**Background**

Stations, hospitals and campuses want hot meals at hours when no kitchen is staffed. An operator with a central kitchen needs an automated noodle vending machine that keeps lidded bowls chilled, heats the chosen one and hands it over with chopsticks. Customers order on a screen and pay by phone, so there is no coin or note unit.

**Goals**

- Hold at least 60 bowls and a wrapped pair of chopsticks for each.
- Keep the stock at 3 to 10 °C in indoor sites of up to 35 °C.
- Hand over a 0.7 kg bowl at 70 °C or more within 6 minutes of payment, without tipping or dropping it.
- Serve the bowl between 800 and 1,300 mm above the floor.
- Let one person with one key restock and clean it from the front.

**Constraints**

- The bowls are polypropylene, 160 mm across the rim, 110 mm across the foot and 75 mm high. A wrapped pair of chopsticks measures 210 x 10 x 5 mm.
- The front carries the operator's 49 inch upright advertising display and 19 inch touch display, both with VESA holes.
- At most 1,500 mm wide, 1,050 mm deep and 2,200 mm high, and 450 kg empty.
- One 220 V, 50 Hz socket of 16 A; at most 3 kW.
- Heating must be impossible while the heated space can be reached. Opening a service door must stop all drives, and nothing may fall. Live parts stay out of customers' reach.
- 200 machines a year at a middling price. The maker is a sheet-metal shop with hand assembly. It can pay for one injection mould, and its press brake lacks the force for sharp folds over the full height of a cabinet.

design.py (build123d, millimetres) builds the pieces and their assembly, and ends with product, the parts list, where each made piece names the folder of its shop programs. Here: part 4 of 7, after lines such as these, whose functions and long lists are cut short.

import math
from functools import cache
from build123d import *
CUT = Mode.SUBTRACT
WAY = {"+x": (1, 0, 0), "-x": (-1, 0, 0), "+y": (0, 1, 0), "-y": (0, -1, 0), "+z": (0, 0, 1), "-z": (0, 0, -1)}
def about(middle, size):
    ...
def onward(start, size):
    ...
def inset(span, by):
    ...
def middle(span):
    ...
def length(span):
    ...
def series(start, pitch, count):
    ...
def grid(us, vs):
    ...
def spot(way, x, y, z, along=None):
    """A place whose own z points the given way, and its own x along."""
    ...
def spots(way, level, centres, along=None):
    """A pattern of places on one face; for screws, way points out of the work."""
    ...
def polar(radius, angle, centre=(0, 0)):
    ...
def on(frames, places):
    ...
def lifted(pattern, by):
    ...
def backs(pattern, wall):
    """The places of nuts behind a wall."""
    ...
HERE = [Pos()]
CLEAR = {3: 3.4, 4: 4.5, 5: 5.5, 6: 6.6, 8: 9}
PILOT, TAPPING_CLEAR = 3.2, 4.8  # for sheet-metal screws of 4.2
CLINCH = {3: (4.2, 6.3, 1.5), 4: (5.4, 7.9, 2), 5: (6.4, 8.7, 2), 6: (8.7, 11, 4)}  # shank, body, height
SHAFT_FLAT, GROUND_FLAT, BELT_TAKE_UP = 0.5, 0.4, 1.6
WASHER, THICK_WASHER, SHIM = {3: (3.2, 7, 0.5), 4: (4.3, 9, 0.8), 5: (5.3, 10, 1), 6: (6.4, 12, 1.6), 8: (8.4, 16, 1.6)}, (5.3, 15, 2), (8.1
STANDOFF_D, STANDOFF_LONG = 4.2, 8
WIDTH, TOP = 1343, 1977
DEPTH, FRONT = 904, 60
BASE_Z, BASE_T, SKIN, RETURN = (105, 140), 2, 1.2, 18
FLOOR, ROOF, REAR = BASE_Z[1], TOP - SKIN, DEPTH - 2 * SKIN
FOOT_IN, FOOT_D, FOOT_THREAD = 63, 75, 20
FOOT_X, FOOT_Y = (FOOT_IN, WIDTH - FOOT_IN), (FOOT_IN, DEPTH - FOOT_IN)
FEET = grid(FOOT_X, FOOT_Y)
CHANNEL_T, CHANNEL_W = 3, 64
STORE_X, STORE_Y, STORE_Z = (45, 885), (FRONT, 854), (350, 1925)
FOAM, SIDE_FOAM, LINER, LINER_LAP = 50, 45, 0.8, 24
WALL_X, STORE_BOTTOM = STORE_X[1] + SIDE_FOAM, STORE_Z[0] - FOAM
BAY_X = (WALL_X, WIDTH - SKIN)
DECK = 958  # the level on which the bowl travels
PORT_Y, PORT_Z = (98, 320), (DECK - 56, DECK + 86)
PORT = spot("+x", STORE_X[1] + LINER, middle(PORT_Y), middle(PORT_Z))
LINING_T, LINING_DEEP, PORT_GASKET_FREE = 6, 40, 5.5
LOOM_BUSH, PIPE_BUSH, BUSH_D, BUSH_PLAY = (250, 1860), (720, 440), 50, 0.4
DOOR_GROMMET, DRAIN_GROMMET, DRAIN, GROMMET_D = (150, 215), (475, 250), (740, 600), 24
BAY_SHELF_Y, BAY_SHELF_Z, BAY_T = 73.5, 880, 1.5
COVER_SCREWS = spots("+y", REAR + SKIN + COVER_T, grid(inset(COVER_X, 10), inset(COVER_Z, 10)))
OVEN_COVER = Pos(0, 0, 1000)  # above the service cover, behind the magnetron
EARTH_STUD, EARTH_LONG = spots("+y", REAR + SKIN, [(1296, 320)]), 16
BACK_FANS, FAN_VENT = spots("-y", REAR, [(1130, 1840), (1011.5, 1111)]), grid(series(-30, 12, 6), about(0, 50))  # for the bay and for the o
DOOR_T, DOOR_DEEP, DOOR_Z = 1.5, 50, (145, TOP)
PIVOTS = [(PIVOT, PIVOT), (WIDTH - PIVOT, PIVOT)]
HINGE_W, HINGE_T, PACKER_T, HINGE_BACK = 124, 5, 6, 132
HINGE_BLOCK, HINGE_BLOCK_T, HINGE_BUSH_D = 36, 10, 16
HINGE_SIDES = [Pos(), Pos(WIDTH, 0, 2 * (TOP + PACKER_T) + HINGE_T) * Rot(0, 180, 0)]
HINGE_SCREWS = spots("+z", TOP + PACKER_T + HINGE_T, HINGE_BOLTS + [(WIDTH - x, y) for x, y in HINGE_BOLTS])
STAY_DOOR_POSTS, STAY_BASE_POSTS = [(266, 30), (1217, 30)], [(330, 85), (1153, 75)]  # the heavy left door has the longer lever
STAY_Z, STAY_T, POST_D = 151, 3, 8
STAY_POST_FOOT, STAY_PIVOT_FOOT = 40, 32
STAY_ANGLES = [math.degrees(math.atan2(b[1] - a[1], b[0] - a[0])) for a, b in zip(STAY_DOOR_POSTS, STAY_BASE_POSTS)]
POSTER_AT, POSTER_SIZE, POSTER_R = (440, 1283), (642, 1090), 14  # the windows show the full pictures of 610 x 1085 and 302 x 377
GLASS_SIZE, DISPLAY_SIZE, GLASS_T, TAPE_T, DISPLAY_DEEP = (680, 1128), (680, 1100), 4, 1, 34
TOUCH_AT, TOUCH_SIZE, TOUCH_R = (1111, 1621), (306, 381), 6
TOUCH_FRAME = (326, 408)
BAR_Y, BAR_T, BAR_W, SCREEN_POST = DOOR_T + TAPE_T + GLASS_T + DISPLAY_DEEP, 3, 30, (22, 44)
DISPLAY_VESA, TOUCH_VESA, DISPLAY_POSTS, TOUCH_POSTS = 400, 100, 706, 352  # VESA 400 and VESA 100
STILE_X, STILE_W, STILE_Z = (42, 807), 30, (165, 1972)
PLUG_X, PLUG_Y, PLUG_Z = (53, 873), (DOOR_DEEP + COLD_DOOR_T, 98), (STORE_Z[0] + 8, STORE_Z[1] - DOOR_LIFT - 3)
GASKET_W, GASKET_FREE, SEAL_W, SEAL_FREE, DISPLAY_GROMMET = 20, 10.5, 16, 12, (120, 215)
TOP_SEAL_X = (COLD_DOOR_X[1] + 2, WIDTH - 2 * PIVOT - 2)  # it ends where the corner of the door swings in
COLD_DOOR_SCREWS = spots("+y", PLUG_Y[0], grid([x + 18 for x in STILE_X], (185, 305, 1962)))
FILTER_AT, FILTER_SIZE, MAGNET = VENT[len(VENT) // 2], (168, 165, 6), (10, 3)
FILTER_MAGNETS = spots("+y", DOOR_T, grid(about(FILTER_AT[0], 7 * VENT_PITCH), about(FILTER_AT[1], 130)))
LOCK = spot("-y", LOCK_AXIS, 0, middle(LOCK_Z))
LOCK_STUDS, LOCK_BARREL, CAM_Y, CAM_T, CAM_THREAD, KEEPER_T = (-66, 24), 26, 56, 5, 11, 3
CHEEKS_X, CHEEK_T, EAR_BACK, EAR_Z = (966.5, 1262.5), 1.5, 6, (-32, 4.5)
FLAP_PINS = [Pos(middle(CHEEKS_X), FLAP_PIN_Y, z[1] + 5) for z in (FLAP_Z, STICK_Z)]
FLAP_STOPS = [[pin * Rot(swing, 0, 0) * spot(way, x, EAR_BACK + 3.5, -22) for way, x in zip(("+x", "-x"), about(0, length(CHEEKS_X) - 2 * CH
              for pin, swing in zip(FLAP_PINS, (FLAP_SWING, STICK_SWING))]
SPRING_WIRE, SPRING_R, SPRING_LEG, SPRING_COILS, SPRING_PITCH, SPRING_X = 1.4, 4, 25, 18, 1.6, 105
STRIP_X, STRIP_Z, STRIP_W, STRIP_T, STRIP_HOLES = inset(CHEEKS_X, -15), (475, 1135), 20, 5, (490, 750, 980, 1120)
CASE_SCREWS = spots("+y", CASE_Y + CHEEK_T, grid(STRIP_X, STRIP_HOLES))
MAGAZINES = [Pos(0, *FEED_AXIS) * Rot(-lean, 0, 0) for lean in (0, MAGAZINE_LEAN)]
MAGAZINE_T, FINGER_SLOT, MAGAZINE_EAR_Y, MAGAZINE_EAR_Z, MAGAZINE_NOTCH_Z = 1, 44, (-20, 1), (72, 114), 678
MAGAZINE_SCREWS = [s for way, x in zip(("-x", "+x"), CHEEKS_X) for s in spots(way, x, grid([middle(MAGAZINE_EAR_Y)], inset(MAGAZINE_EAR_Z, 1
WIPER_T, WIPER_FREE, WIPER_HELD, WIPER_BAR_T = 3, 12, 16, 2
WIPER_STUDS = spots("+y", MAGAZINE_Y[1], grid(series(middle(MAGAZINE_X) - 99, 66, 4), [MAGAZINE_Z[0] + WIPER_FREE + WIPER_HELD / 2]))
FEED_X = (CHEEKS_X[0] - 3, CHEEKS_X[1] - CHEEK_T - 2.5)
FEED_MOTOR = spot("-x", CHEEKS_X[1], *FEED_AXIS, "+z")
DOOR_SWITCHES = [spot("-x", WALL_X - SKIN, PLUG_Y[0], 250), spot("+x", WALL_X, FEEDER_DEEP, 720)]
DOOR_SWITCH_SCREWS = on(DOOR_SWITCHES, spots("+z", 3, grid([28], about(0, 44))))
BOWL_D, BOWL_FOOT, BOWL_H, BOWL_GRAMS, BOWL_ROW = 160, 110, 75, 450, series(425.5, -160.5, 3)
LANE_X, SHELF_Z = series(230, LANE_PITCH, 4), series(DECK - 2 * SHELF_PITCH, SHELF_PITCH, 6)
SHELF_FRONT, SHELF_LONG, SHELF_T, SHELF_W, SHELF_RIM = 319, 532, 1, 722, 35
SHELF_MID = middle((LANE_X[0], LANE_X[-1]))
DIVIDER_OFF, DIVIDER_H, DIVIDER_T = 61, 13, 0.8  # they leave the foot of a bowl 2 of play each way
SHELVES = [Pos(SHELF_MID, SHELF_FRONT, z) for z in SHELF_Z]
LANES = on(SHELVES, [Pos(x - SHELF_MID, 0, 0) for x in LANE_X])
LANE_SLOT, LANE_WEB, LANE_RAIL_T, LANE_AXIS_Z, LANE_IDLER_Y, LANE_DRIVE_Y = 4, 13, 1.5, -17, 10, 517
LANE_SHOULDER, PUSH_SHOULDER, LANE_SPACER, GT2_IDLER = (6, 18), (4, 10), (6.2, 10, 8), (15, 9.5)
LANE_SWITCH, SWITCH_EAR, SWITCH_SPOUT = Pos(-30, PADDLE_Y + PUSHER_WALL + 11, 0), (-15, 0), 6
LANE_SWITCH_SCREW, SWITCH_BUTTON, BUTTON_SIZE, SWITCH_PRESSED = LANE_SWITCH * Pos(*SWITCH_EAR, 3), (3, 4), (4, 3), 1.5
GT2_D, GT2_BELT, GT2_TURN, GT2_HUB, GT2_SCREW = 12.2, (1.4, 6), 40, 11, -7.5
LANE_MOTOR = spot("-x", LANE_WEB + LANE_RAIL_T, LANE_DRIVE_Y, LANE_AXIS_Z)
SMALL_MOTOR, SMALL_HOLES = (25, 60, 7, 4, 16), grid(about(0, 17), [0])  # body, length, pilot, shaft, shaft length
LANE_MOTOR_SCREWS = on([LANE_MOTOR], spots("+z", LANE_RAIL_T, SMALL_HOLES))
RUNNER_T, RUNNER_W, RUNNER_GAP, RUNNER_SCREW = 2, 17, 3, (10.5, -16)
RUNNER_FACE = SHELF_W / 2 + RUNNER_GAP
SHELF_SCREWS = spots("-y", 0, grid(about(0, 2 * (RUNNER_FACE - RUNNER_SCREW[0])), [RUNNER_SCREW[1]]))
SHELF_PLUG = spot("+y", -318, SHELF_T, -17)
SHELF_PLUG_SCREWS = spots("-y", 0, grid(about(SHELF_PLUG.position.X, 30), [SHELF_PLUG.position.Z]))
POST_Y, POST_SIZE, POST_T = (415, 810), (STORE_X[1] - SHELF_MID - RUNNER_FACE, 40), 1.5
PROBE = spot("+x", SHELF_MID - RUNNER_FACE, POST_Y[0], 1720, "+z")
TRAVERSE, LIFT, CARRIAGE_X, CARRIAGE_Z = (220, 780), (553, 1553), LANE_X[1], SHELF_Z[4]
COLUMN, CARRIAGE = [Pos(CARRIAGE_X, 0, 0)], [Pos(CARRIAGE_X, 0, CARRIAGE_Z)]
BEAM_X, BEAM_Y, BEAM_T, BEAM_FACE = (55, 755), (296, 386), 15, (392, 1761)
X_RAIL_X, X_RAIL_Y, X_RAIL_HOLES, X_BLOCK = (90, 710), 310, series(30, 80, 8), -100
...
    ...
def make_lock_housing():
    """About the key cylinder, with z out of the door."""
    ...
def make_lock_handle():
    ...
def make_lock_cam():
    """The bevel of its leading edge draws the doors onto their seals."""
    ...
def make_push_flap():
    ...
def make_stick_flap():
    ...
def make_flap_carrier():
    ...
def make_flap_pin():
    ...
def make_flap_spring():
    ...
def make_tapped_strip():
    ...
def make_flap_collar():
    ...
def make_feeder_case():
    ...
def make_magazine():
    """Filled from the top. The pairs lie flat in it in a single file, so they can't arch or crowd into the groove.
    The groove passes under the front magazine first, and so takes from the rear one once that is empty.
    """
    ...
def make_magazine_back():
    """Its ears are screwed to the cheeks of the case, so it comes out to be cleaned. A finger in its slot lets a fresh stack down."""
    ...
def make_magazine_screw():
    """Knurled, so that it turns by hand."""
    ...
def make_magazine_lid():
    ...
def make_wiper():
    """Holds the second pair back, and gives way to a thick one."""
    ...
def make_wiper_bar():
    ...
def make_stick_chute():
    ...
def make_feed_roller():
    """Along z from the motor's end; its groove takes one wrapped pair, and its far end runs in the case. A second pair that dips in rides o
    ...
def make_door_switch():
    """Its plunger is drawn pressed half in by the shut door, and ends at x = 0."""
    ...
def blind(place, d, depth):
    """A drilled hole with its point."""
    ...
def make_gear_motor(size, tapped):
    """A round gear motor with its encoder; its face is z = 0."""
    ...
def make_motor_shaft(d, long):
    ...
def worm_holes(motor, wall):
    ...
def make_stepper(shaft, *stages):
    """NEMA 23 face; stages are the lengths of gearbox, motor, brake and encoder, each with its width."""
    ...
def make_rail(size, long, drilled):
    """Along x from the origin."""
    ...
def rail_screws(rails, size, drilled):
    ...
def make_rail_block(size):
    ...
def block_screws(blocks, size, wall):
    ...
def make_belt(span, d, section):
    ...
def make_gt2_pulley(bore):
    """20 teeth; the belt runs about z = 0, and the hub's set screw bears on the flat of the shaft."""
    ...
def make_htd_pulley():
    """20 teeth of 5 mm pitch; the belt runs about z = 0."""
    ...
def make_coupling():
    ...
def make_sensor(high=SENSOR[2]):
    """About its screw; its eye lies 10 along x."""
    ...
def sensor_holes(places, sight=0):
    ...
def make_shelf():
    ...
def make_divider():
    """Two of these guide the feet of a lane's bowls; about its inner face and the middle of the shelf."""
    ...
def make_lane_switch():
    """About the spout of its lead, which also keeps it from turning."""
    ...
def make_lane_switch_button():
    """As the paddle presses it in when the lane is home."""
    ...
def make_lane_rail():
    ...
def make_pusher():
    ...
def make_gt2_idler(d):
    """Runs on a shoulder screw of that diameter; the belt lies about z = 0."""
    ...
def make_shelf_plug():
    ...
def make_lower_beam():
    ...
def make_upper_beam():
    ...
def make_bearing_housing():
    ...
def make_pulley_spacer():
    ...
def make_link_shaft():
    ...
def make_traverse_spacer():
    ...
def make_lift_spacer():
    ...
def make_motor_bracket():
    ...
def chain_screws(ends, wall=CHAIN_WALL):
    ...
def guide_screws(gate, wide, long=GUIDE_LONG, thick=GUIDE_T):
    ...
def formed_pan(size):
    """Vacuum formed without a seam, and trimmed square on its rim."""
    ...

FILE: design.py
def ejector_plate():
    z, (flare, out), fingers = onward(DECK, CRADLE_T), CRADLE_FLARE, about(COOK_AT[1], 2 * CRADLE_R)
    with BuildPart() as p:
        block((CRADLE_FINGER, RACK_X), CRADLE_Y, z)
        block((RACK_X, RACK_PITCH_X + RACK_MODULE), RACK_Y, z)
        fillet(p.edges().filter_by(Axis.Z).group_by(Axis.X)[1].sort_by(Axis.Y)[1:3], CRADLE_ROOT_R)
        bores("z", z, [COOK_AT], 2 * CRADLE_R)
        prism("z", z, [(PICKUP_X, fingers[0]), (PICKUP_X, fingers[1]), (CRADLE_FINGER + flare, fingers[1]), (CRADLE_FINGER, fingers[1] + out), (CRADLE_FINGER, fingers[0] - out),
                       (CRADLE_FINGER + flare, fingers[0])], mode=CUT)
    return p.part


def make_ejector():
    """A cradle for the bowl and its rack in one piece. All of it stays in the oven while that heats, so nothing passes through the shut door."""
    z, (mouth, wide) = onward(DECK, CRADLE_T), KEY_FLARE
    groove, lips = onward(z[1], -KEY_DEEP), about(middle(KEY_X), wide)
    with BuildPart() as p:
        add(ejector_plate())
        chamfer(p.edges().group_by(Axis.Z)[0], CRADLE_LEAD)
        block(KEY_X, RACK_Y, groove, CUT)
        prism("z", groove, [(lips[0], RACK_Y[0]), (lips[1], RACK_Y[0]), (KEY_X[1], RACK_Y[0] + mouth), (KEY_X[0], RACK_Y[0] + mouth)], mode=CUT)  # finds the tongue of the hatch's guide
        rack_gaps(RACK_PITCH_X, RACK_Y, EJECT_MOTOR.position.Y + math.pi * RACK_MODULE / 2, z, RACK_MODULE)
    return p.part


def ejector_pinion_blank():
    (foot, top), stem, tip = STEM_Z, STEM_D - STEM_PLAY, 2 * (EJECT_R + RACK_MODULE)
    with BuildPart() as p:
        turned((0, foot), (stem - 1, foot), (stem, foot + 0.5), (stem, top), (tip, top), (tip, top + CRADLE_T), (0, top + CRADLE_T))
    return p.part


def make_ejector_pinion():
    """About the motor's face. Its stem is no conductor, and the motor's shaft ends under the sleeve."""
    with BuildPart() as p:
        add(ejector_pinion_blank())
        extrude(tooth_outline(EJECT_TEETH, RACK_MODULE), STEM_Z[1] + CRADLE_T, dir=WAY["+z"], mode=Mode.INTERSECT)
        blind(spot("-z", 0, 0, STEM_Z[0]), PINION_BORE, STEM_BORE)
        holes([STEM_SCREW], 4, 5.5, 1)
    return p.part


def make_pinion_sleeve():
    """Welded all round in the oven's floor. It bears the stem, and is too narrow for microwaves: they die away by 50 dB along it."""
    low, high = SLEEVE_Z
    with BuildPart() as p:
        turned((STEM_D, low), (SLEEVE_D, low), (SLEEVE_D, high), (STEM_D + 1, high), (STEM_D, high - 0.5))
    return p.part


def make_ejector_bracket():
    t, motor = HATCH_T, EJECT_MOTOR.position
    with BuildPart() as p:
        pan(t, EJECT_BRACKET_X, (CAVITY_Y[0], motor.Y + 34), (BAY_SHELF_Z + 3, motor.Z + t), "+z", "-y")
        worm_holes(EJECT_MOTOR, t)
        holes(EJECT_BRACKET_SCREWS, CLINCH[4][0])
    return p.part


def make_oven_front():
    y, x, mast = onward(OVEN_Y, HATCH_T), OVEN_FRONT_X, about(OVEN_GATE.position.X, 90)
    shoulder = OVEN_GATE.position.Z + GUIDE_LONG
    with BuildPart() as p:
        prism("y", y, [(x[0], BAY_SHELF_Z), (x[1], BAY_SHELF_Z), (x[1], shoulder), (mast[1], OVEN_FRONT_TOP + 12), (mast[0], OVEN_FRONT_TOP + 12), (x[0], shoulder)], 4)
        window("y", y, MOUTH_X, MOUTH_Z, 1)
        holes(guide_screws(OVEN_GATE, OVEN_GATE_W), PILOT)
        holes(on(INTERLOCK_SEATS, spots("+z", 0, INTERLOCK_HOLES)), CLINCH[3][0])
        holes(EJECT_BRACKET_SCREWS, CLEAR[4])
        bores("y", y, [(SPOUT[0], SPOUT_Z)], SPOUT_TUBE[0] + 2)
    return p.part


def make_oven_mast():
    """Stiffens the oven's front behind the actuator."""
    with BuildPart() as p:
        pan(HATCH_T, about(OVEN_GATE.position.X, 60), onward(CAVITY_Y[0], 25), (CAVITY_TOP, OVEN_FRONT_TOP), "-y", "-x", "+x")
    return p.part


def make_oven_wall():
    """The left wall; it laps the low side of the trough from within, so that drips run into the sump."""
    x = onward(CAVITY_X[0], -CAVITY_T)
    with BuildPart() as p:
        block(x, CAVITY_Y, (SUMP_LAP[0], CAVITY_Z[1]))
        bores("x", x, STEAM_HOLES, PERFORATION)
    return p.part


def make_oven_trough():
    t, floor = CAVITY_T, onward(CAVITY_Z[0], -CAVITY_T)
    x = (CAVITY_X[0] - 2 * t, CAVITY_X[1] + t)
    with BuildPart() as p:
        folded(t, (x, CAVITY_Y, floor[0]), (x[0], CAVITY_Y, (floor[0], SUMP_LAP[1])), (CAVITY_X[1], CAVITY_Y, (floor[0], CAVITY_Z[1])))
        bores("x", onward(CAVITY_X[1], t), AIR_HOLES, PERFORATION)
        bores("z", floor, [SPOUT], SPOUT_TUBE[0] + 0.1)
        holes([EJECT_MOTOR], SLEEVE_D + 0.1, 0, SLEEVE_Z[1])
    return p.part

def make_oven_spout():
    """Drains what boils over from under the glass floor into the drip pan."""
    (x, y), (d, wall) = SPOUT, SPOUT_TUBE
    with BuildPart() as p:
        with BuildLine() as way:
            FilletPolyline((x, y, CAVITY_Z[0]), (x, y, SPOUT_Z), (x, SPOUT_END, SPOUT_Z), radius=SPOUT_R)
        with BuildSketch(Plane((x, y, CAVITY_Z[0]))) as section:
            Circle(d / 2)
            Circle(d / 2 - wall, mode=CUT)
        sweep(section.sketch, way.line)
    return p.part


def make_floor_bearer():
    with BuildPart() as p:
        pan(CAVITY_T, about(0, BEARER_W), inset(CAVITY_Y, 45), (CAVITY_Z[0], GLASS_FLOOR[2][0]), "+z", "-x")
    return p.part


def make_glass_floor():
    """Lifts the bowl off the metal, where the field is nil."""
    x, y, z = GLASS_FLOOR
    with BuildPart() as p:
        pads("z", z, [(middle(x), middle(y))], length(x), length(y), 3)
    return p.part


def make_steam_duct():
    """With the oven's wall and roof it leads the steam into a fan on the back of the cabinet."""
    with BuildPart() as p:
        pan(CAVITY_T, STEAM_X, STEAM_Y, STEAM_Z, "-z", "-x", "-y")
        sensor_holes([STEAM_PROBE], 7)
    return p.part


def make_oven_roof():
    z = (CAVITY_Z[1], CAVITY_TOP)
    with BuildPart() as p:
        block(inset(CAVITY_X, -4), CAVITY_Y, z)
        block(STEAM_X, STEAM_Y, z)
        windows("z", z, [COOK_AT], *FEED_HOLE, 8)
        holes(STUD_FEET[2:], 3)
    return p.part


def make_oven_back():
    with BuildPart() as p:
        pan(HATCH_T, inset(CAVITY_X, -CAVITY_T), onward(CAVITY_Y[1], 12), (BAY_SHELF_Z, CAVITY_TOP + 5), "-y", "-z")
        sensor_holes(OVEN_EYES, PERFORATION)
    return p.part


def make_waveguide():
    t, z = CAVITY_T, (CAVITY_TOP, OVEN_DECK_Z)
    with BuildPart() as p:
        pan(t, about(PICKUP_X, WAVEGUIDE[0] + 2 * t), WAVEGUIDE_Y, z, "+z", "-x", "+x", "-y", "+y")
        holes([MAGNETRON], ANTENNA_D + 1)
        holes([STIRRER], STIRRER_SHAFT[0] + 0.5)
        holes(STUD_FEET[:2], 3)
    return p.part


def make_waveguide_cover():
    """Keeps steam and fat out of the waveguide."""
    with BuildPart() as p:
        pads("z", (-MICA[2], 0), [(0, 0)], *MICA[:2], 6)
        bores("z", (-MICA[2], 0), [(0, 0)], STIRRER_SHAFT[0] + 1)
    return p.part


def make_stirrer_motor():
    with BuildPart() as p:
        rounds("z", (0, 20), [(0, 0)], 50)
        pads("z", (0, EAR_T), [(0, 0)], 72, 12, 5)
        bores("z", (0, 12), [(0, 0)], STIRRER_SHAFT[0] + 0.06)
        bores("z", (0, EAR_T), STIRRER_HOLES, CLEAR[3])
    return p.part


def make_stirrer_shaft():
    d, long = STIRRER_SHAFT
    end = -long - VANE_T + 0.2
    with BuildPart() as p:
        rounds("z", (-long, 11.9), [(0, 0)], d)
        pads("z", (end, -long), [(0, 0)], STIRRER_SQUARE, STIRRER_SQUARE)
        bores("z", onward(end, 9), [(0, 0)], 4)
    return p.part


def make_stirrer_vane():
    """Turns under the feed hole and keeps the standing waves moving."""
    t, long, wide, tip = VANE_T, about(0, 2 * VANE_R), about(0, VANE_W), onward(VANE_T, -VANE_TIP)
    with BuildPart() as p:
        folded(t, (long, wide, 0), (wide, long, 0), (long[0], wide, tip), (long[1] - t, wide, tip))
        windows("z", (0, t), [(0, 0)], STIRRER_SQUARE + 0.2, STIRRER_SQUARE + 0.2)
    return p.part


def make_cut_out():
    with BuildPart() as p:
        pads("z", (0, EAR_T), [(0, 0)], 14, 42, 6)
        rounds("z", (0, 14), [(0, 0)], 20)
        rounds("z", (14, 18), [(0, 0)], 4)
        bores("z", (0, EAR_T), CUT_OUT_HOLES, CLEAR[3])
    return p.part


def make_oven_deck():
    t, fan = OVEN_DECK_T, FAN.position
    with BuildPart() as p:
        folded(t, (OVEN_DECK_X, OVEN_DECK_Y, OVEN_DECK_Z), (OVEN_DECK_X[1] - t, about(fan.Y, 104), (OVEN_DECK_Z, fan.Z + 50)),
               ((OVEN_DECK_X[0], 1230), OVEN_DECK_Y[1] - t, (CAVITY_TOP, OVEN_DECK_Z + t)))
        holes([MAGNETRON], ANTENNA_D + 1)
        holes(OVEN_DECK_HOLES, CLINCH[4][0], t)
        holes([FAN], 86, t)
        holes(SHROUD_SCREWS, PILOT)
    return p.part


def make_magnetron_shroud():
    """About the magnetron; it makes the fan draw all its air through the fins."""
    t, (long, wide, high) = CAVITY_T, MAGNETRON_BODY
    x, y, z = (long / 2 + 0.5, OVEN_DECK_X[1] - 2 * OVEN_DECK_T - PICKUP_X), about(0, SHROUD_W), (0, SHROUD_H)
    sides, feet = (0, SHROUD_H - 2 * t), (x[0] + 15, x[1] - 8)
    with BuildPart() as p:
        folded(t, (x[0], y, z), (x, y[0], sides), (x, y[1] - t, sides), (x, inset(y, 2 * t), z[1] - t), (feet, onward(y[0] + t, -SHROUD_FOOT), 0), (feet, onward(y[1] - t, SHROUD_FOOT), 0))
        window("x", onward(x[0], t), about(0, wide - 6), (-9, high - 3), 3)
        holes(on([MAGNETRON.inverse()], SHROUD_SCREWS), TAPPING_CLEAR)
    return p.part


def make_magnetron():
    long, wide, high = MAGNETRON_BODY
    with BuildPart() as p:
        pads("z", (0, 2), [(0, 0)], 126, 50, 4)
        block(about(0, long), about(0, wide), (0, high))
        windows("x", about(0, long), grid(about(0, 62), series(14, 8.5, 6)), 26, 6)
        pads("z", onward(high, 34), [(0, 0)], 62, 62, 4)
        turned((0, -32), (14, -32), (16, -12), (ANTENNA_D, -4), (ANTENNA_D, 0), (0, 0))
        bores("z", (0, 2), MAGNETRON_HOLES, CLEAR[4])
    return p.part


def make_inverter():
    with BuildPart() as p:
        pads("z", (0, 2), [(0, 0)], 100, 184, 4)
        pads("z", (2, 14), [(0, 0)], 100, 152, 3)
        pads("z", (14, 62), [(0, -38)], 70, 60, 8)
        pads("z", (14, 56), grid([0], series(12, 9, 7)), 84, 3)
        bores("z", (0, 2), INVERTER_HOLES, CLEAR[4])
    return p.part


def fan_wheel(axis, span, centre, d):
    """The opening of a fan, with hub and blades left standing."""
    bores(axis, span, [centre], d)
    rounds(axis, span, [centre], 0.4 * d)
    for a in series(0, 72, 5):
        prism(axis, inset(span, length(span) / 3), [polar(0.15 * d, a, centre), polar(0.52 * d, a + 10, centre), polar(0.52 * d, a + 40, centre), polar(0.15 * d, a + 45, centre)])


def make_fan():
    size, deep = FAN_SIZE
    with BuildPart() as p:
        pads("z", (0, deep), [(0, 0)], size, size, 5)
        fan_wheel("z", (0, deep), (0, 0), size - 6)
        bores("z", (0, deep), FAN_HOLES, CLEAR[4])
    return p.part


def make_interlock():
    """With the holes of a V3 switch."""
    long, high, thick = INTERLOCK_SIZE
    with BuildPart() as p:
        pads("z", (0, thick), [(0, 0)], long, high, 2)
        windows("y", (0, high / 2), [PLUNGER_AT], *[size + 0.06 for size in BUTTON_SIZE])
        bores("z", (0, thick), INTERLOCK_HOLES, 3.2)
    return p.part


def make_interlock_plunger():
    """As the shut door presses it in."""
    with BuildPart() as p:
        pads("y", (1.5, PLUNGER_TOP), [PLUNGER_AT], *BUTTON_SIZE)
    return p.part


# ================================================================ cooling
def make_cooling_tray():
    t, z, post = TRAY_T, onward(FLOOR, TRAY_H), about(STAY_BASE_POSTS[1][0], STAY_POST_FOOT + 4)  # its front closes the way under it, but must pass the stay's post
    y = (TRAY_Y[0] + 2 * t, TRAY_Y[1])
    with BuildPart() as p:
        folded(t, (TRAY_X, TRAY_Y, z[1] - t), (TRAY_X[0], y, z), (TRAY_X[1] - t, y, z),
               (onward(TRAY_X[0] + t, -TRAY_FOOT), y, FLOOR), (onward(TRAY_X[1] - t, TRAY_FOOT), y, FLOOR),
               *[(x, TRAY_Y[0], (FLOOR + 0.5, z[1])) for x in ((TRAY_X[0] + 2 * t, post[0]), (post[1], TRAY_X[1] - 2 * t))])
        window("z", z, post, onward(TRAY_Y[0], 2.5 * t))
        holes(on([DRIER], spots("+z", 0, [DRIER_FOOT])), PILOT)
        holes(TRAY_SCREWS, TAPPING_CLEAR)
        holes(on([CONDENSER], spots("+z", 0, CONDENSER_HOLES)), PILOT)
        holes(on([COMPRESSOR], spots("+z", 0, COMPRESSOR_HOLES)), CLINCH[6][0])
    return p.part


def make_condenser():
    wide, high = CONDENSER_SIZE
    with BuildPart() as p:
        block(about(0, wide), (-22, 80), (0, high))
        block(about(0, wide), (-48, 118), (0, 2))
        windows("y", (-22, 25), grid(series(-133, 14, 20), [high / 2]), 12, high - 20)
        fan_wheel("y", (35, 80), (0, high / 2), 250)
        rounds("y", (80, 135), [(0, high / 2)], 90)
        rounds("x", (-160, 160), grid([0], series(30, 46, 6)), 10)
        bores("z", (0, 2), CONDENSER_HOLES, TAPPING_CLEAR)
    return p.part


def make_compressor():
    with BuildPart() as p:
        with BuildSketch(Plane.XY.offset(14)):
            SlotOverall(195, 150)
        extrude(amount=180)
        fillet(p.edges().group_by(Axis.Z)[-1], 55)
        with BuildSketch(Plane.XY.offset(105)):
            SlotOverall(203, 158)
        extrude(amount=6)
        pads("z", (11, 15), grid([0], about(0, 100)), 256, 26, 10)
        rounds("z", (0, 11), COMPRESSOR_HOLES, 26)
        pads("y", (70, 112), [(30, 70)], 64, 60, 8)
        bores("z", (0, 15), COMPRESSOR_HOLES, CLEAR[6])
    return p.part


def make_evaporator():
    """Coil and drain pan in a case; its two fans blow toward -x into the duct."""
    long, wide, high = EVAPORATOR_SIZE
    with BuildPart() as p:
        block(about(0, long), about(0, wide), (0, high))
        windows("y", (-wide / 2, -40), grid(series(-120, 24, 16), [high / 2 + 5]), 19, high - 36)
        for y in about(0, 122):
            fan_wheel("x", onward(-long / 2, 36), (y, high / 2), 114)
        for mount in EVAPORATOR_MOUNTS:
            x, y, _ = mount.position - EVAPORATOR.position
            pads("z", (0, 2), [(x, y - math.copysign(8, y))], 56, 40, 3)
            bores("z", (0, 2), [(x + dx, y) for dx, _ in EVAPORATOR_HOLES], CLEAR[5])
    return p.part


def make_drier():
    d, long = DRIER_SIZE
    with BuildPart() as p:
        rounds("x", about(0, long - 20), [(0, d / 2 + 2)], d)
        rounds("x", about(0, long), [(0, d / 2 + 2)], 8)
        pads("z", (0, 2), [(0, 9)], 14, 32, 2)
        pads("z", (2, d / 2), [(0, 0)], 14, 12)
        bores("z", (0, 2), [DRIER_FOOT], TAPPING_CLEAR)
    return p.part


def make_water_pan():
    """Stands in the condenser's warm air, with a loop of the hot-gas pipe in it."""
    return formed_pan(WATER_PAN)


# ================================================================ electrics, drawn on the plate: x right, y up, z toward the door
def make_electrical_plate():
    with BuildPart() as p:
        pads("z", (-PANEL_T, 0), [(PANEL_SIZE[0] / 2, PANEL_SIZE[1] / 2)], *PANEL_SIZE, 4)
        holes(on([PANEL.inverse()], PANEL_SCREWS), TAPPING_CLEAR)
        holes(BOX_SCREWS + on([DIN_AT], spots("+z", 0, DIN_HOLES)), PILOT)
        holes(BOARD_SCREWS, STANDOFF_D)
    return p.part


def make_din_rail():
    x = about(0, DIN_LONG)
    with BuildPart() as p:
        block(x, about(0, 27), (0, 7.5))
        block(x, about(0, 35), (6.5, 7.5))
        block(x, about(0, 25), (1, 7.5), CUT)
        bores("z", (0, 1), DIN_HOLES, TAPPING_CLEAR)
    return p.part


def make_din_unit(wide, high, deep):
    x = about(0, wide)
    with BuildPart() as p:
        block(x, about(0, high), (4, deep - 14))
        block(x, about(0, high - 30), (4, deep))
        block(x, about(0, 27.4), (4, 7.5), CUT)
        block(x, about(0, 35), (6.5, 7.5), CUT)
        bores("z", (deep - 19, deep - 14), grid(series(9 - wide / 2, (wide - 18) / 2, 3), about(0, high - 14)), 5.5)
    return p.part


def make_box(wide, high, deep, knob=0):
    with BuildPart() as p:
        pads("z", (0, EAR_T), [(0, 0)], min(wide, 34), high + 26, 3)
        pads("z", (0, deep), [(0, 0)], wide, high, 3)
        bores("z", (0, EAR_T), grid([0], about(0, high + 14)), TAPPING_CLEAR)
        if knob:
            turned((0, deep), (22, deep), (22, deep + 12), (knob, deep + 14), (knob, deep + 22), (0, deep + 26))
        else:
            windows("z", (deep - 3, deep), grid([0], series(-30, 10, 7)), wide - 14, 4)
    return p.part


def make_inlet():
    """IEC 60320 C20."""
    with BuildPart() as p:
        pads("z", (0, 3), [(0, 0)], 32, 53, 5)
        pads("z", (-26, 0), [(0, 0)], 24.6, 31.6, 2)
        windows("z", (-18, 3), [(0, 0)], 21, 28, 3)
        pads("z", (-18, -3), [(-4, -6.5), (-4, 6.5), (4, 0)], 2, 5)
        bores("z", (0, 3), grid([0], about(0, 42)), TAPPING_CLEAR)
    return p.part


def board(size, drilled):
    with BuildPart() as p:
        pads("z", (0, BOARD_T), [(0, 0)], *size)
        bores("z", (0, BOARD_T), drilled, 3.2)
    return p.part


def make_driver_board():
    return board(DRIVER_SIZE, DRIVER_HOLES)


def make_controller_board():
    return board(CONTROLLER_SIZE, CONTROLLER_HOLES)


# ================================================================ assembly
PLACES, BODY_OF, STANDARD = {}, {}, {}
LANE_NUMBERS = range(1, len(LANES) + 1)


def fit(name, piece, places, body="frame"):
    """The copies of a piece; body is the one that carries them all, or one for each."""
    PLACES[name] = places
    BODY_OF.update(zip(each(name), [body] * len(places) if isinstance(body, str) else body))
    return [place * piece for place in places]


def std(name, catalogue, places, body="frame"):
    STANDARD[name] = catalogue
    return fit(name, standard(catalogue), places, body)


def each(name):
    return [f"{name}-{k + 1}" for k in range(len(PLACES[name]))]


def face_screws(motors, wall, drilled):
    return on(motors, spots("+z", wall, drilled))


if __name__ == "__main__":
    doors = ["left door", "right door"]
    hinge_doors, flaps, gates = [d for d in doors for _ in "ab"], ["push flap", "chopstick flap"], ["port door", "oven door"]
    lane = lambda part: [f"{part} {k}" for k in LANE_NUMBERS]
    flipped, half_turn, quarter_back = Rot(0, 180, 0), Rot(0, 0, 180), Rot(0, 0, -90)
    on_door = lambda at: [spot("+y", at[0], DOOR_T, at[1])]
    bars = lambda at, vesa: spots("+y", BAR_Y, grid([at[0]], about(at[1], vesa)))
    screen_posts = [spot("+y", x, DOOR_T, z, along) for at, wide, high in ((POSTER_AT, DISPLAY_POSTS, DISPLAY_VESA), (TOUCH_AT, TOUCH_POSTS, TOUCH_VESA))
                    for x, along in zip(about(at[0], wide), ("-x", "+x")) for z in about(at[1], high)]
    post_doors = [d for d in doors for _ in range(4)]
    pedestals = spots("+z", BEAM_FACE[0] - BEAM_T, grid(MOUNT_X, [MOUNT_Y])) + on(EVAPORATOR_MOUNTS, [quarter_back])
    shelf_dividers = [Pos(0, SHELF_LONG / 2, 0) * turn * Pos(DIVIDER_OFF, 0, 0) for turn in (Rot(), half_turn)]
    mount_holes = grid([0], about(0, MOUNT_HOLES))
    runner_places = [Pos(0, SHELF_LONG / 2, -SHELF_T) * turn * Pos(-RUNNER_FACE, 0, 0) for turn in (Rot(), half_turn)]
    lane_idler = spot("-x", LANE_WEB, LANE_IDLER_Y, LANE_AXIS_Z)
    idler_feet, idler_bodies = X_IDLERS + on(COLUMN, [Z_IDLER]), ["lower idler", "upper idler", "lift idler"]
    idler_carriers = ["frame", "frame", "column"]
    idlers = [foot * Pos(0, 0, up) for foot, up in zip(idler_feet, (X_BELT_UP, X_BELT_UP, Z_BELT_OFF))]
    idler_backs = backs(idler_feet[:2], BEAM_T) + backs(idler_feet[2:], END_T)
    big, small = BEARINGS["6001"], BEARINGS["608"]
    idler_bearings = on(idlers, [Pos(0, 0, -small[3]), Pos()])
    pulleys, pulley_bodies = lifted(X_DRIVES, X_BELT_UP) + on(COLUMN, lifted([Z_MOTOR], END_T + Z_BELT_OFF)), ["link shaft", "link shaft", "lift pulley"]
    worms, worm_bodies = [EJECT_MOTOR, SHUTTER_MOTOR, FEED_MOTOR], ["ejector pinion", "shutter pinion", "chopstick roller"]
    pinions = on(CARRIAGE, lifted([LEAD_SCREW, SHIFT_MOTOR * SHIFT_TURN], 5)) + [SHUTTER_MOTOR * Pos(0, 0, 6.5) * quarter_back]
    pinion_bodies = ["shift screw", "shift pinion", "shutter pinion"]
    worm_shafts = [motor * turn for motor, turn in zip(worms, (half_turn, quarter_back, half_turn))]
    drive_roller, feed_roller = BELT_MOTOR * Pos(0, 0, ROLLER_X[0] - CONVEYOR_X[0] + SLED_T), FEED_MOTOR * Pos(0, 0, CHEEKS_X[1] - FEED_X[1])
    push_idler, push_belt_y = spot("+y", PUSH_WHEELS[1], SLED_FACE, PUSH_BELT_Z), SLED_FACE + PUSH_BELT_OFF
    lane_pulleys, push_pulley = on(LANES, lifted([LANE_MOTOR], LANE_WEB + LANE_RAIL_T)), on(CARRIAGE, lifted([PUSH_MOTOR], PUSH_MOTOR.position.Y - push_belt_y))
    hub_screws = lambda wheels, shaft: on(wheels, [spot("+y", 0, shaft / 2 - SHAFT_FLAT + 3, GT2_SCREW)])
    gate_places, interlocks = [PORT_GATE, OVEN_GATE], [f"interlock {k + 1}" for k in range(len(INTERLOCKS))]
    ram_eyes, ram_heads = on(gate_places, [Pos(0, RAM_EYE, 0)]), on(gate_places, [Pos(0, RAM_EYE + RAM_LONG, 0)])
    gantry_sensors, end_sensors, probes = X_SENSORS + on(COLUMN, Z_SENSORS), on(CARRIAGE, SHIFT_SENSORS + PUSH_SENSORS), [PROBE, STEAM_PROBE]
    gantry_carriers, end_carriers = ([b for b in pair for _ in "ab"] for pair in (("frame", "column"), ("carriage", "moving base")))
    eyes = on(CARRIAGE, [CARRIAGE_EYE]) + [HATCH_EYE, *OVEN_EYES, RACK_EYE, *SHUTTER_EYES, STOCK_EYE, *FLAP_EYES]
    eye_carriers = ["carriage"] + ["frame"] * 6 + ["right door"] * 3
    sensor = make_sensor()
    x_chain_ends, z_chain_ends = [X_CHAIN_FIXED, *on(COLUMN, [X_CHAIN_MOVING])], on(COLUMN, [Z_CHAIN_FIXED]) + on(CARRIAGE, [Z_CHAIN_MOVING])
    chain_carriers = ["frame", "column", "column", "carriage"]
    beam_washers, block_washers = MOUNT_WASHERS[0] + MOUNT_WASHERS[1], on(COLUMN, block_screws(X_BLOCKS, 15, END_T))
    vane_washer = VANE * Rot(180, 0, 0)
    served = SHELF_Z.index(CARRIAGE_Z) * len(LANE_X) + LANE_X.index(CARRIAGE_X)
    bowls = [LANES[served] * Pos(0, BOWL_ROW[0], 0)] + on(LANES[:served] + LANES[served + 1:], [Pos(0, y, 0) for y in BOWL_ROW])
    din = lambda name: fit(name, make_din_unit(*DIN_UNITS[name][1:]), [PANEL * Pos(DIN_UNITS[name][0], DIN_AT.position.Y, 0)])
    boxed = lambda name, knob=0: fit(name, make_box(*BOXES[name][1:], knob), on([PANEL], spots("+z", 0, grid(BOXES[name][0], [BOX_LEVEL]))))
    earth_nuts, exhaust_holes = backs(EARTH_STUD, SKIN), face_screws(BACK_FANS, 0, FAN_HOLES)
    clinched = [  # threads in thin sheet: the copy, the thread, the wall, and the holes on the screw's side
        ("Moving base-1", 3, SLED_T, on(CARRIAGE, PUSH_SENSORS + face_screws([PUSH_RAIL], 0, grid(PUSH_RAIL_HOLES, [0])) + face_screws([JUNCTION], 0, JUNCTION_HOLES))),
        ("Moving base-1", 4, SLED_T, on(CARRIAGE, lifted(DECK_SCREWS, -SLED_T))), ("Shutter-1", 3, GATE_T, lifted(SHUTTER_RACK_SCREWS, -PINION_FACE)),
        ("Hatch front-1", 3, HATCH_T, SHUTTER_EYES), ("Hood-1", 3, HATCH_T, [HATCH_EYE, *lifted(HOOD_SCREWS, -HATCH_T)]), ("Hatch rack guide-1", 3, HATCH_T, [RACK_EYE]),
        ("Oven front-1", 3, HATCH_T, face_screws(INTERLOCK_SEATS, 0, INTERLOCK_HOLES)), ("Oven back-1", 3, HATCH_T, OVEN_EYES), ("Oven deck-1", 4, OVEN_DECK_T, OVEN_DECK_HOLES),
        ("Steam duct-1", 3, CAVITY_T, [STEAM_PROBE]), ("Ejector bracket-1", 4, HATCH_T, lifted(EJECT_BRACKET_SCREWS, -HATCH_T)),
        ("Chain tray-1", 3, CHAIN_TRAY_T, chain_screws(x_chain_ends[:1], 0)), ("Chain arm-1", 3, CHAIN_ARM_T, chain_screws(x_chain_ends[1:], 0)),
        ("Feeder case-1", 3, CHEEK_T, [STOCK_EYE]), ("Flap collar-1", 3, CHEEK_T, FLAP_EYES), ("Post-1", 3, POST_T, [PROBE]),
        *[(f"Magazine back-{k + 1}", 4, MAGAZINE_T, on([place], lifted(MAGAZINE_SCREWS, -CHEEK_T))) for k, place in enumerate(MAGAZINES)],
        *[(f"Runner-{k + 1}", 4, RUNNER_T, lifted([place], -SHELF_T)) for k, place in enumerate(shelf * hole for hole in SHELF_SCREWS for shelf in SHELVES)]]
    clinch_nuts = {size: [(host, nut) for host, d, wall, drilled in clinched if d == size for nut in backs(drilled, wall)] for size in (3, 4)}
    clinch = lambda d: std(f"Clinch nut M{d}", f"CLINCH M{d}", [nut for _, nut in clinch_nuts[d]], [BODY_OF[host] for host, _ in clinch_nuts[d]])

    assembly = Compound(children=[
        *fit("Base", make_base(), HERE),  # Base
        *fit("Foot channel", make_foot_channel(), [Pos(x, 0, 0) for x in (*FOOT_X, WALL_X - FOAM / 2)]),  # Foot channel
        *fit("Weld nut", make_nut(FOOT_THREAD), spots("+z", BASE_Z[0] + CHANNEL_T, FEET)),  # Weld nut
        *fit("Foot", make_foot(), spots("+z", 0, FEET)),  # Foot
        *std("Foot lock nut", "ISO4035 M20", spots("-z", BASE_Z[0], FEET)),  # Foot lock nut
        *fit("Side", make_side(), [Pos(), Pos(WIDTH, 0, FLOOR + ROOF) * flipped]),  # Side
        *fit("Back", make_back(), HERE),  # Back
        *fit("Service cover", make_service_cover(), HERE),  # Service cover
        *fit("Oven cover", make_oven_cover(), [OVEN_COVER]),  # Oven cover
        *std("Cover screw", "TAPPING 4.2x9.5", on([Pos(), OVEN_COVER], COVER_SCREWS)),  # Cover screw
        *fit("Roof", make_roof(), HERE),  # Roof
        *fit("Partition", make_partition(), HERE),  # Partition
        *fit("Store floor", make_store_floor(), HERE),  # Store floor
        *fit("Bay shelf", make_bay_shelf(), HERE),  # Bay shelf
        *fit("Bulkhead", make_bulkhead(), HERE),  # Bulkhead
        *fit("Panel angle", make_panel_angle(), [Pos(x, PANEL_Y + PANEL_T, middle(PANEL_Z)) * turn for x, turn in zip(BAY_X, (Rot(), flipped))]),  # Panel angle
        *fit("Keeper", make_keeper(), HERE),  # Keeper
        *fit("Left liner", make_left_liner(), HERE),  # Left liner
        *fit("Right liner", make_right_liner(), HERE),  # Right liner
        *fit("Back liner", make_back_liner(), HERE),  # Back liner

        *fit("Floor liner", make_floor_liner(), HERE),  # Floor liner
        *fit("Roof liner", make_roof_liner(), HERE),  # Roof liner
        *fit("Port lining", make_port_lining(), on([PORT], [Pos(0, y, 0) for y in about(0, length(PORT_Z) + LINING_T)])),  # Port lining
        *fit("Port jamb", make_port_jamb(), on([PORT], [Pos(x, 0, 0) * quarter_back for x in about(0, length(PORT_Y) + LINING_T)])),  # Port jamb
        *fit("Port gasket", make_port_gasket(), lifted([PORT], LINING_DEEP)),  # Port gasket
        *fit("Insulation", make_insulation(), HERE),  # Insulation
        *fit("Wall bush", make_wall_bush(BUSH_D, SIDE_FOAM), spots("+x", WALL_X, [LOOM_BUSH, PIPE_BUSH])),  # Wall bush
        *fit("Drain bush", make_wall_bush(GROMMET_D, FOAM + SKIN), spots("+z", STORE_Z[0], [DRAIN])),  # Drain bush
        *fit("Grommet", make_wall_bush(GROMMET_D, SKIN), spots("+y", PLUG_Y[0], [DISPLAY_GROMMET]) + spots("+x", WALL_X, [DOOR_GROMMET, DRAIN_GROMMET]) + spots("-y", BULKHEAD_Y, [BULKHEAD_GROMMET]), ["left door"] + ["frame"] * 3),  # Grommet
        *fit("Post", make_post(), [Pos(SHELF_MID, y, 0) * turn * Pos(RUNNER_FACE, 0, 0) for turn in (half_turn, Rot()) for y in POST_Y]),  # Post
        *fit("Runner", make_runner(), [shelf * place for place in runner_places for shelf in SHELVES]),  # Runner
        *fit("Air duct", make_air_duct(), HERE),  # Air duct
        *fit("Pedestal", make_pedestal(), pedestals),  # Pedestal
        *std("Pedestal nut", "CLINCH M5", on(pedestals, spots("-z", -MOUNT_T, mount_holes))),  # Pedestal nut
        *fit("Hanger", make_hanger(), BRACKETS),  # Hanger
        *std("Hanger nut", "CLINCH M6", backs(HANGER_WASHERS, BRACKET_T + MOUNT_T)),  # Hanger nut

        *fit("Left door", make_left_door(), HERE, "left door"),  # Left door
        *fit("Right door", make_right_door(), HERE, "right door"),  # Right door
        *fit("Vent filter", make_vent_filter(), HERE, "right door"),  # Vent filter
        *std("Filter magnet", "MAGNET {}x{}".format(*MAGNET), FILTER_MAGNETS, "right door"),  # Filter magnet
        *fit("Stile", make_stile(), [Pos(x, 0, 0) for x in STILE_X], "left door"),  # Stile
        *fit("Latch stile", make_latch_stile(), HERE, "right door"),  # Latch stile
        *fit("Hinge block", make_hinge_block(), [Pos(*at, z) * turn for at, turn in zip(PIVOTS, (Rot(), flipped)) for z in inset(DOOR_Z, DOOR_T + HINGE_BLOCK_T / 2)], hinge_doors),  # Hinge block
        *fit("Hinge bush", make_hinge_bush(), [spot(way, *at, z) for at in PIVOTS for way, z in zip(("-z", "+z"), DOOR_Z)], hinge_doors),  # Hinge bush
        *fit("Hinge pin", make_hinge_pin(), spots("-z", FLOOR - BASE_T - HINGE_T, PIVOTS) + spots("+z", TOP + PACKER_T + HINGE_T, PIVOTS)),  # Hinge pin
        *fit("Bottom hinge", make_bottom_hinge(), spots("+z", FLOOR - BASE_T - HINGE_T / 2, PIVOTS)),  # Bottom hinge
        *fit("Top hinge", make_top_hinge(), HINGE_SIDES),  # Top hinge
        *fit("Hinge packer", make_hinge_packer(), [Pos(0, 0, TOP + PACKER_T / 2), Pos(WIDTH, 0, TOP + PACKER_T / 2) * flipped]),  # Hinge packer
        *std("Hinge screw", "ISO7380 M6x12", HINGE_SCREWS),  # Hinge screw
        *fit("Stay post", make_stay_post(), spots("+z", FLOOR, STAY_BASE_POSTS)),  # Stay post
        *fit("Stay pivot", make_stay_pivot(), spots("+z", DOOR_Z[0] + DOOR_T, STAY_DOOR_POSTS), doors),  # Stay pivot
        *fit("Long stay", make_long_stay(), [Pos(*STAY_DOOR_POSTS[0], STAY_Z) * Rot(0, 0, STAY_ANGLES[0])], "left stay"),  # Long stay
        *fit("Stay", make_stay(), [Pos(*STAY_DOOR_POSTS[1], STAY_Z) * Rot(0, 0, STAY_ANGLES[1])], "right stay"),  # Stay
        *std("Stay clip", "DIN6799 6", spots("+z", STAY_Z + STAY_T + 0.4, STAY_DOOR_POSTS + STAY_BASE_POSTS), doors + ["frame"] * 2),  # Stay clip
        *fit("Cold door", make_cold_door(), HERE, "left door"),  # Cold door
        *fit("Door liner", make_door_liner(), HERE, "left door"),  # Door liner
        *fit("Door insulation", make_door_insulation(), HERE, "left door"),  # Door insulation
        *fit("Door gasket", make_door_gasket(), HERE, "left door"),  # Door gasket
        *fit("Door seal", make_door_seal(length(DOOR_Z)), [Pos(WIDTH, FRONT, DOOR_Z[0])]),  # Door seal
        *fit("Top door seal", make_door_seal(length(TOP_SEAL_X)), [spot("-x", TOP_SEAL_X[1], FRONT, TOP, "+z")]),  # Top door seal
        *std("Cold door screw", "TAPPING 4.2x9.5", COLD_DOOR_SCREWS, "left door"),  # Cold door screw
        *fit("Glass tape", make_glass_tape(), on_door(POSTER_AT), "left door"),  # Glass tape
        *fit("Glass", make_glass(), lifted(on_door(POSTER_AT), TAPE_T), "left door"),  # Glass
        *fit("Display", make_screen(DISPLAY_SIZE, DISPLAY_DEEP, DISPLAY_VESA, 6), lifted(on_door(POSTER_AT), TAPE_T + GLASS_T), "left door"),  # Display
        *fit("Display bar", make_display_bar(), bars(POSTER_AT, DISPLAY_VESA), "left door"),  # Display bar
        *std("Display screw", "ISO7380 M6x10", face_screws(bars(POSTER_AT, DISPLAY_VESA), BAR_T, grid(about(0, DISPLAY_VESA), [0])), "left door"),  # Display screw
        *fit("Touch tape", make_touch_tape(), on_door(TOUCH_AT), "right door"),  # Touch tape
        *fit("Touchscreen", make_screen(TOUCH_FRAME, DISPLAY_DEEP + GLASS_T, TOUCH_VESA, 4), lifted(on_door(TOUCH_AT), TAPE_T), "right door"),  # Touchscreen
        *fit("Touch bar", make_touch_bar(), bars(TOUCH_AT, TOUCH_VESA), "right door"),  # Touch bar
        *std("Touch screw", "ISO7380 M4x10", face_screws(bars(TOUCH_AT, TOUCH_VESA), BAR_T, grid(about(0, TOUCH_VESA), [0])), "right door"),  # Touch screw
        *fit("Screen post", make_screen_post(), screen_posts, post_doors),  # Screen post
        *std("Screen screw", "TAPPING 4.2x9.5", lifted(screen_posts, BAR_Y + BAR_T - DOOR_T), post_doors),  # Screen screw
        *fit("Lock housing", make_lock_housing(), [LOCK], "right door"),  # Lock housing
        *fit("Lock handle", make_lock_handle(), [LOCK], "lock"),  # Lock handle
        *fit("Lock cam", make_lock_cam(), lifted([LOCK], -CAM_Y - CAM_T), "lock"),  # Lock cam
        *std("Cam nut", "ISO10511 M8", on([LOCK], spots("-z", -CAM_Y - CAM_T, [(0, 0)])), "lock"),  # Cam nut
        *std("Lock nut", "ISO4032 M5", on([LOCK], spots("-z", -DOOR_T, grid(LOCK_STUDS, [0]))), "right door"),  # Lock nut
        *fit("Push flap", make_push_flap(), FLAP_PINS[:1], flaps),  # Push flap
        *fit("Chopstick flap", make_stick_flap(), FLAP_PINS[1:], flaps[1:]),  # Chopstick flap
        *fit("Flap carrier", make_flap_carrier(), FLAP_PINS, flaps),  # Flap carrier
        *fit("Flap pin", make_flap_pin(), on(FLAP_PINS, [spot("+x", 0, 0, 0)]), "right door"),  # Flap pin
        *std("Flap clip", "DIN6799 3.2", on(FLAP_PINS, [spot(way, x, 0, 0) for way, x in zip(("-x", "+x"), about(0, length(CHEEKS_X) + 0.3))]), "right door"),  # Flap clip
        *fit("Flap spring", make_flap_spring(), on(FLAP_PINS, [spot("+x", SPRING_X, 0, 0)]), "right door"),  # Flap spring
        *std("Flap stop", "ISO4762 M4x8", FLAP_STOPS[0] + FLAP_STOPS[1], "right door"),  # Flap stop
        *std("Flap stop nut", "ISO10511 M4", backs(FLAP_STOPS[0] + FLAP_STOPS[1], CHEEK_T), "right door"),  # Flap stop nut
        *fit("Flap collar", make_flap_collar(), HERE, "right door"),  # Flap collar
        *fit("Feeder case", make_feeder_case(), HERE, "right door"),  # Feeder case
        *fit("Magazine", make_magazine(), MAGAZINES, "right door"),  # Magazine
        *fit("Magazine back", make_magazine_back(), MAGAZINES, "right door"),  # Magazine back
        *fit("Magazine screw", make_magazine_screw(), on(MAGAZINES, MAGAZINE_SCREWS), "right door"),  # Magazine screw
        *fit("Magazine lid", make_magazine_lid(), MAGAZINES, "right door"),  # Magazine lid
        *fit("Wiper", make_wiper(), MAGAZINES, "right door"),  # Wiper
        *fit("Wiper bar", make_wiper_bar(), MAGAZINES, "right door"),  # Wiper bar
        *std("Wiper stud", "STUD M3x12", on(MAGAZINES, WIPER_STUDS), "right door"),  # Wiper stud
        *std("Wiper nut", "ISO10511 M3", on(MAGAZINES, lifted(WIPER_STUDS, MAGAZINE_T + WIPER_T + WIPER_BAR_T)), "right door"),  # Wiper nut
        *fit("Chopstick chute", make_stick_chute(), [CHUTE], "right door"),  # Chopstick chute
        *fit("Feed roller", make_feed_roller(), [feed_roller], "chopstick roller"),  # Feed roller
        *std("Feed set screw", "ISO4026 M4x16", [feed_roller * spot("-y", 0, -18.5, GRUB_IN)], "chopstick roller"),  # Feed set screw
        *fit("Tapped strip", make_tapped_strip(), [Pos(x, 0, 0) for x in STRIP_X], "right door"),  # Tapped strip
        *std("Case screw", "ISO7380 M4x6", CASE_SCREWS, "right door"),  # Case screw
        *fit("Door switch", make_door_switch(), DOOR_SWITCHES),  # Door switch
        *std("Door switch screw", "TAPPING 4.2x9.5", DOOR_SWITCH_SCREWS),  # Door switch screw

        *fit("Shelf", make_shelf(), SHELVES),  # Shelf
        *fit("Divider", make_divider(), on(LANES, shelf_dividers)),  # Divider
        *fit("Lane rail", make_lane_rail(), LANES),  # Lane rail
        *fit("Pusher", make_pusher(), LANES, lane("pusher")),  # Pusher
        *fit("Lane motor", make_gear_motor(SMALL_MOTOR, SMALL_HOLES), on(LANES, [LANE_MOTOR])),  # Lane motor
        *fit("Lane motor shaft", make_motor_shaft(*SMALL_MOTOR[3:]), on(LANES, [LANE_MOTOR]), lane("lane pulley")),  # Lane motor shaft
        *std("Lane motor screw", "ISO7380 M3x6", on(LANES, LANE_MOTOR_SCREWS)),  # Lane motor screw
        *fit("Lane pulley", make_gt2_pulley(SMALL_MOTOR[3]), lane_pulleys, lane("lane pulley")),  # Lane pulley
        *std("Lane set screw", "ISO4026 M3x3", hub_screws(lane_pulleys, SMALL_MOTOR[3]), lane("lane pulley")),  # Lane set screw
        *fit("Lane idler spacer", make_ring(*LANE_SPACER), on(LANES, [lane_idler])),  # Lane idler spacer
        *fit("Lane idler", make_gt2_idler(LANE_SHOULDER[0]), on(LANES, lifted([lane_idler], LANE_WEB)), lane("lane idler")),  # Lane idler
        *fit("Lane idler screw", make_shoulder_screw(*LANE_SHOULDER), on(LANES, [lane_idler])),  # Lane idler screw
        *std("Lane idler nut", "ISO10511 M5", on(LANES, backs([lane_idler], LANE_RAIL_T))),  # Lane idler nut
        *fit("Lane belt", make_belt(LANE_DRIVE_Y - LANE_IDLER_Y, GT2_D, GT2_BELT), on(LANES, [spot("+x", 0, LANE_IDLER_Y, LANE_AXIS_Z)])),  # Lane belt
        *fit("Lane switch", make_lane_switch(), on(LANES, [LANE_SWITCH])),  # Lane switch
        *fit("Lane switch button", make_lane_switch_button(), on(LANES, [LANE_SWITCH]), lane("lane switch")),  # Lane switch button
        *std("Lane switch screw", "TAPPING 4.2x9.5", on(LANES, [LANE_SWITCH_SCREW])),  # Lane switch screw
        *fit("Shelf plug", make_shelf_plug(), on(SHELVES, [SHELF_PLUG])),  # Shelf plug
        *std("Shelf plug screw", "ISO7380 M3x6", on(SHELVES, SHELF_PLUG_SCREWS)),  # Shelf plug screw
        *std("Shelf screw", "ISO7380 M4x6", on(SHELVES, SHELF_SCREWS)),  # Shelf screw

        *fit("Lower beam", make_lower_beam(), HERE),  # Lower beam
        *fit("Upper beam", make_upper_beam(), HERE),  # Upper beam
        *fit("Beam bracket", make_beam_bracket(), BRACKETS),  # Beam bracket
        *std("Beam bracket nut", "CLINCH M5", on(BRACKETS, spots("+z", BRACKET_T, mount_holes))),  # Beam bracket nut
        *fit("Beam washer", make_ring(*THICK_WASHER), beam_washers),  # Beam washer
        *std("Beam screw", "ISO7380 M5x25", lifted(beam_washers, THICK_WASHER[2])),  # Beam screw
        *std("Hanger washer", "ISO7089 M6", HANGER_WASHERS),  # Hanger washer
        *std("Hanger screw", "ISO4762 M6x12", lifted(HANGER_WASHERS, WASHER[6][2])),  # Hanger screw
        *fit("Traverse rail", make_rail(15, length(X_RAIL_X), X_RAIL_HOLES), X_RAILS),  # Traverse rail
        *std("Traverse rail screw", "ISO4762 M3x12", rail_screws(X_RAILS, 15, X_RAIL_HOLES)),  # Traverse rail screw
        *fit("Traverse block", make_rail_block(15), on(COLUMN, X_BLOCKS), "column"),  # Traverse block
        *std("Traverse block washer", "ISO7089 M3", block_washers, "column"),  # Traverse block washer
        *std("Traverse block screw", "ISO4762 M3x8", lifted(block_washers, WASHER[3][2]), "column"),  # Traverse block screw
        *fit("Bearing housing", make_bearing_housing(), X_DRIVES),  # Bearing housing
        *std("Housing screw", "ISO4762 M4x12", HOUSING_SCREWS),  # Housing screw
        *fit("Shaft bearing outer", make_ring(big[1] + 0.06, *big[2:]), lifted(X_DRIVES, HOUSING_H - big[3])),  # Shaft bearing outer
        *fit("Shaft bearing inner", make_ring(*big[:2], big[3]), lifted(X_DRIVES, HOUSING_H - big[3]), "link shaft"),  # Shaft bearing inner
        *fit("Link shaft", make_link_shaft(), [Pos(X_WHEELS[0], X_BELT_Y, 0)], "link shaft"),  # Link shaft
        *fit("Pulley spacer", make_pulley_spacer(), lifted(X_DRIVES, HOUSING_H), "link shaft"),  # Pulley spacer
        *fit("Gantry pulley", make_htd_pulley(), pulleys, pulley_bodies),  # Gantry pulley
        *std("Pulley set screw", "ISO4026 M5x6", [p * spot("+y", 0, SHAFT_D / 2 - flat + 6, 0) for p, flat in zip(pulleys, (GROUND_FLAT, GROUND_FLAT, SHAFT_FLAT))], pulley_bodies),  # Pulley set screw
        *fit("Coupling", make_coupling(), [COUPLING], "link shaft"),  # Coupling
        *std("Coupling set screw", "ISO4026 M4x6", on([COUPLING], [spot("+y", 0, r + 6, z) for r, z in zip((SHAFT_D / 2 - GROUND_FLAT, 4 - SHAFT_FLAT), COUPLING_SCREWS)]), "link shaft"),  # Coupling set screw
        *fit("Motor bracket", make_motor_bracket(), HERE),  # Motor bracket
        *std("Motor bracket screw", "ISO4762 M5x12", X_MOTOR_FOOT),  # Motor bracket screw
        *fit("Traverse motor", make_stepper(8, (70, NEMA), (20, 46)), [X_MOTOR]),  # Traverse motor
        *fit("Traverse motor shaft", make_motor_shaft(8, 21), [X_MOTOR * half_turn], "link shaft"),  # Traverse motor shaft
        *fit("Lift motor", make_stepper(SHAFT_D, (48, NEMA - 4), (76, NEMA), (38, NEMA - 1), (18, 46)), on(COLUMN, [Z_MOTOR]), "column"),  # Lift motor
        *fit("Lift motor shaft", make_motor_shaft(SHAFT_D, 29), on(COLUMN, [Z_MOTOR]), "lift pulley"),  # Lift motor shaft
        *std("Stepper screw", "ISO4762 M4x10", X_MOTOR_SCREWS + on(COLUMN, Z_MOTOR_SCREWS), ["frame"] * 4 + ["column"] * 4),  # Stepper screw
        *fit("Traverse spacer", make_traverse_spacer(), X_IDLERS),  # Traverse spacer
        *fit("Lift spacer", make_lift_spacer(), idler_feet[2:], "column"),  # Lift spacer
        *fit("Idler shim", make_ring(*SHIM), lifted(idlers, small[3]), idler_carriers),  # Idler shim
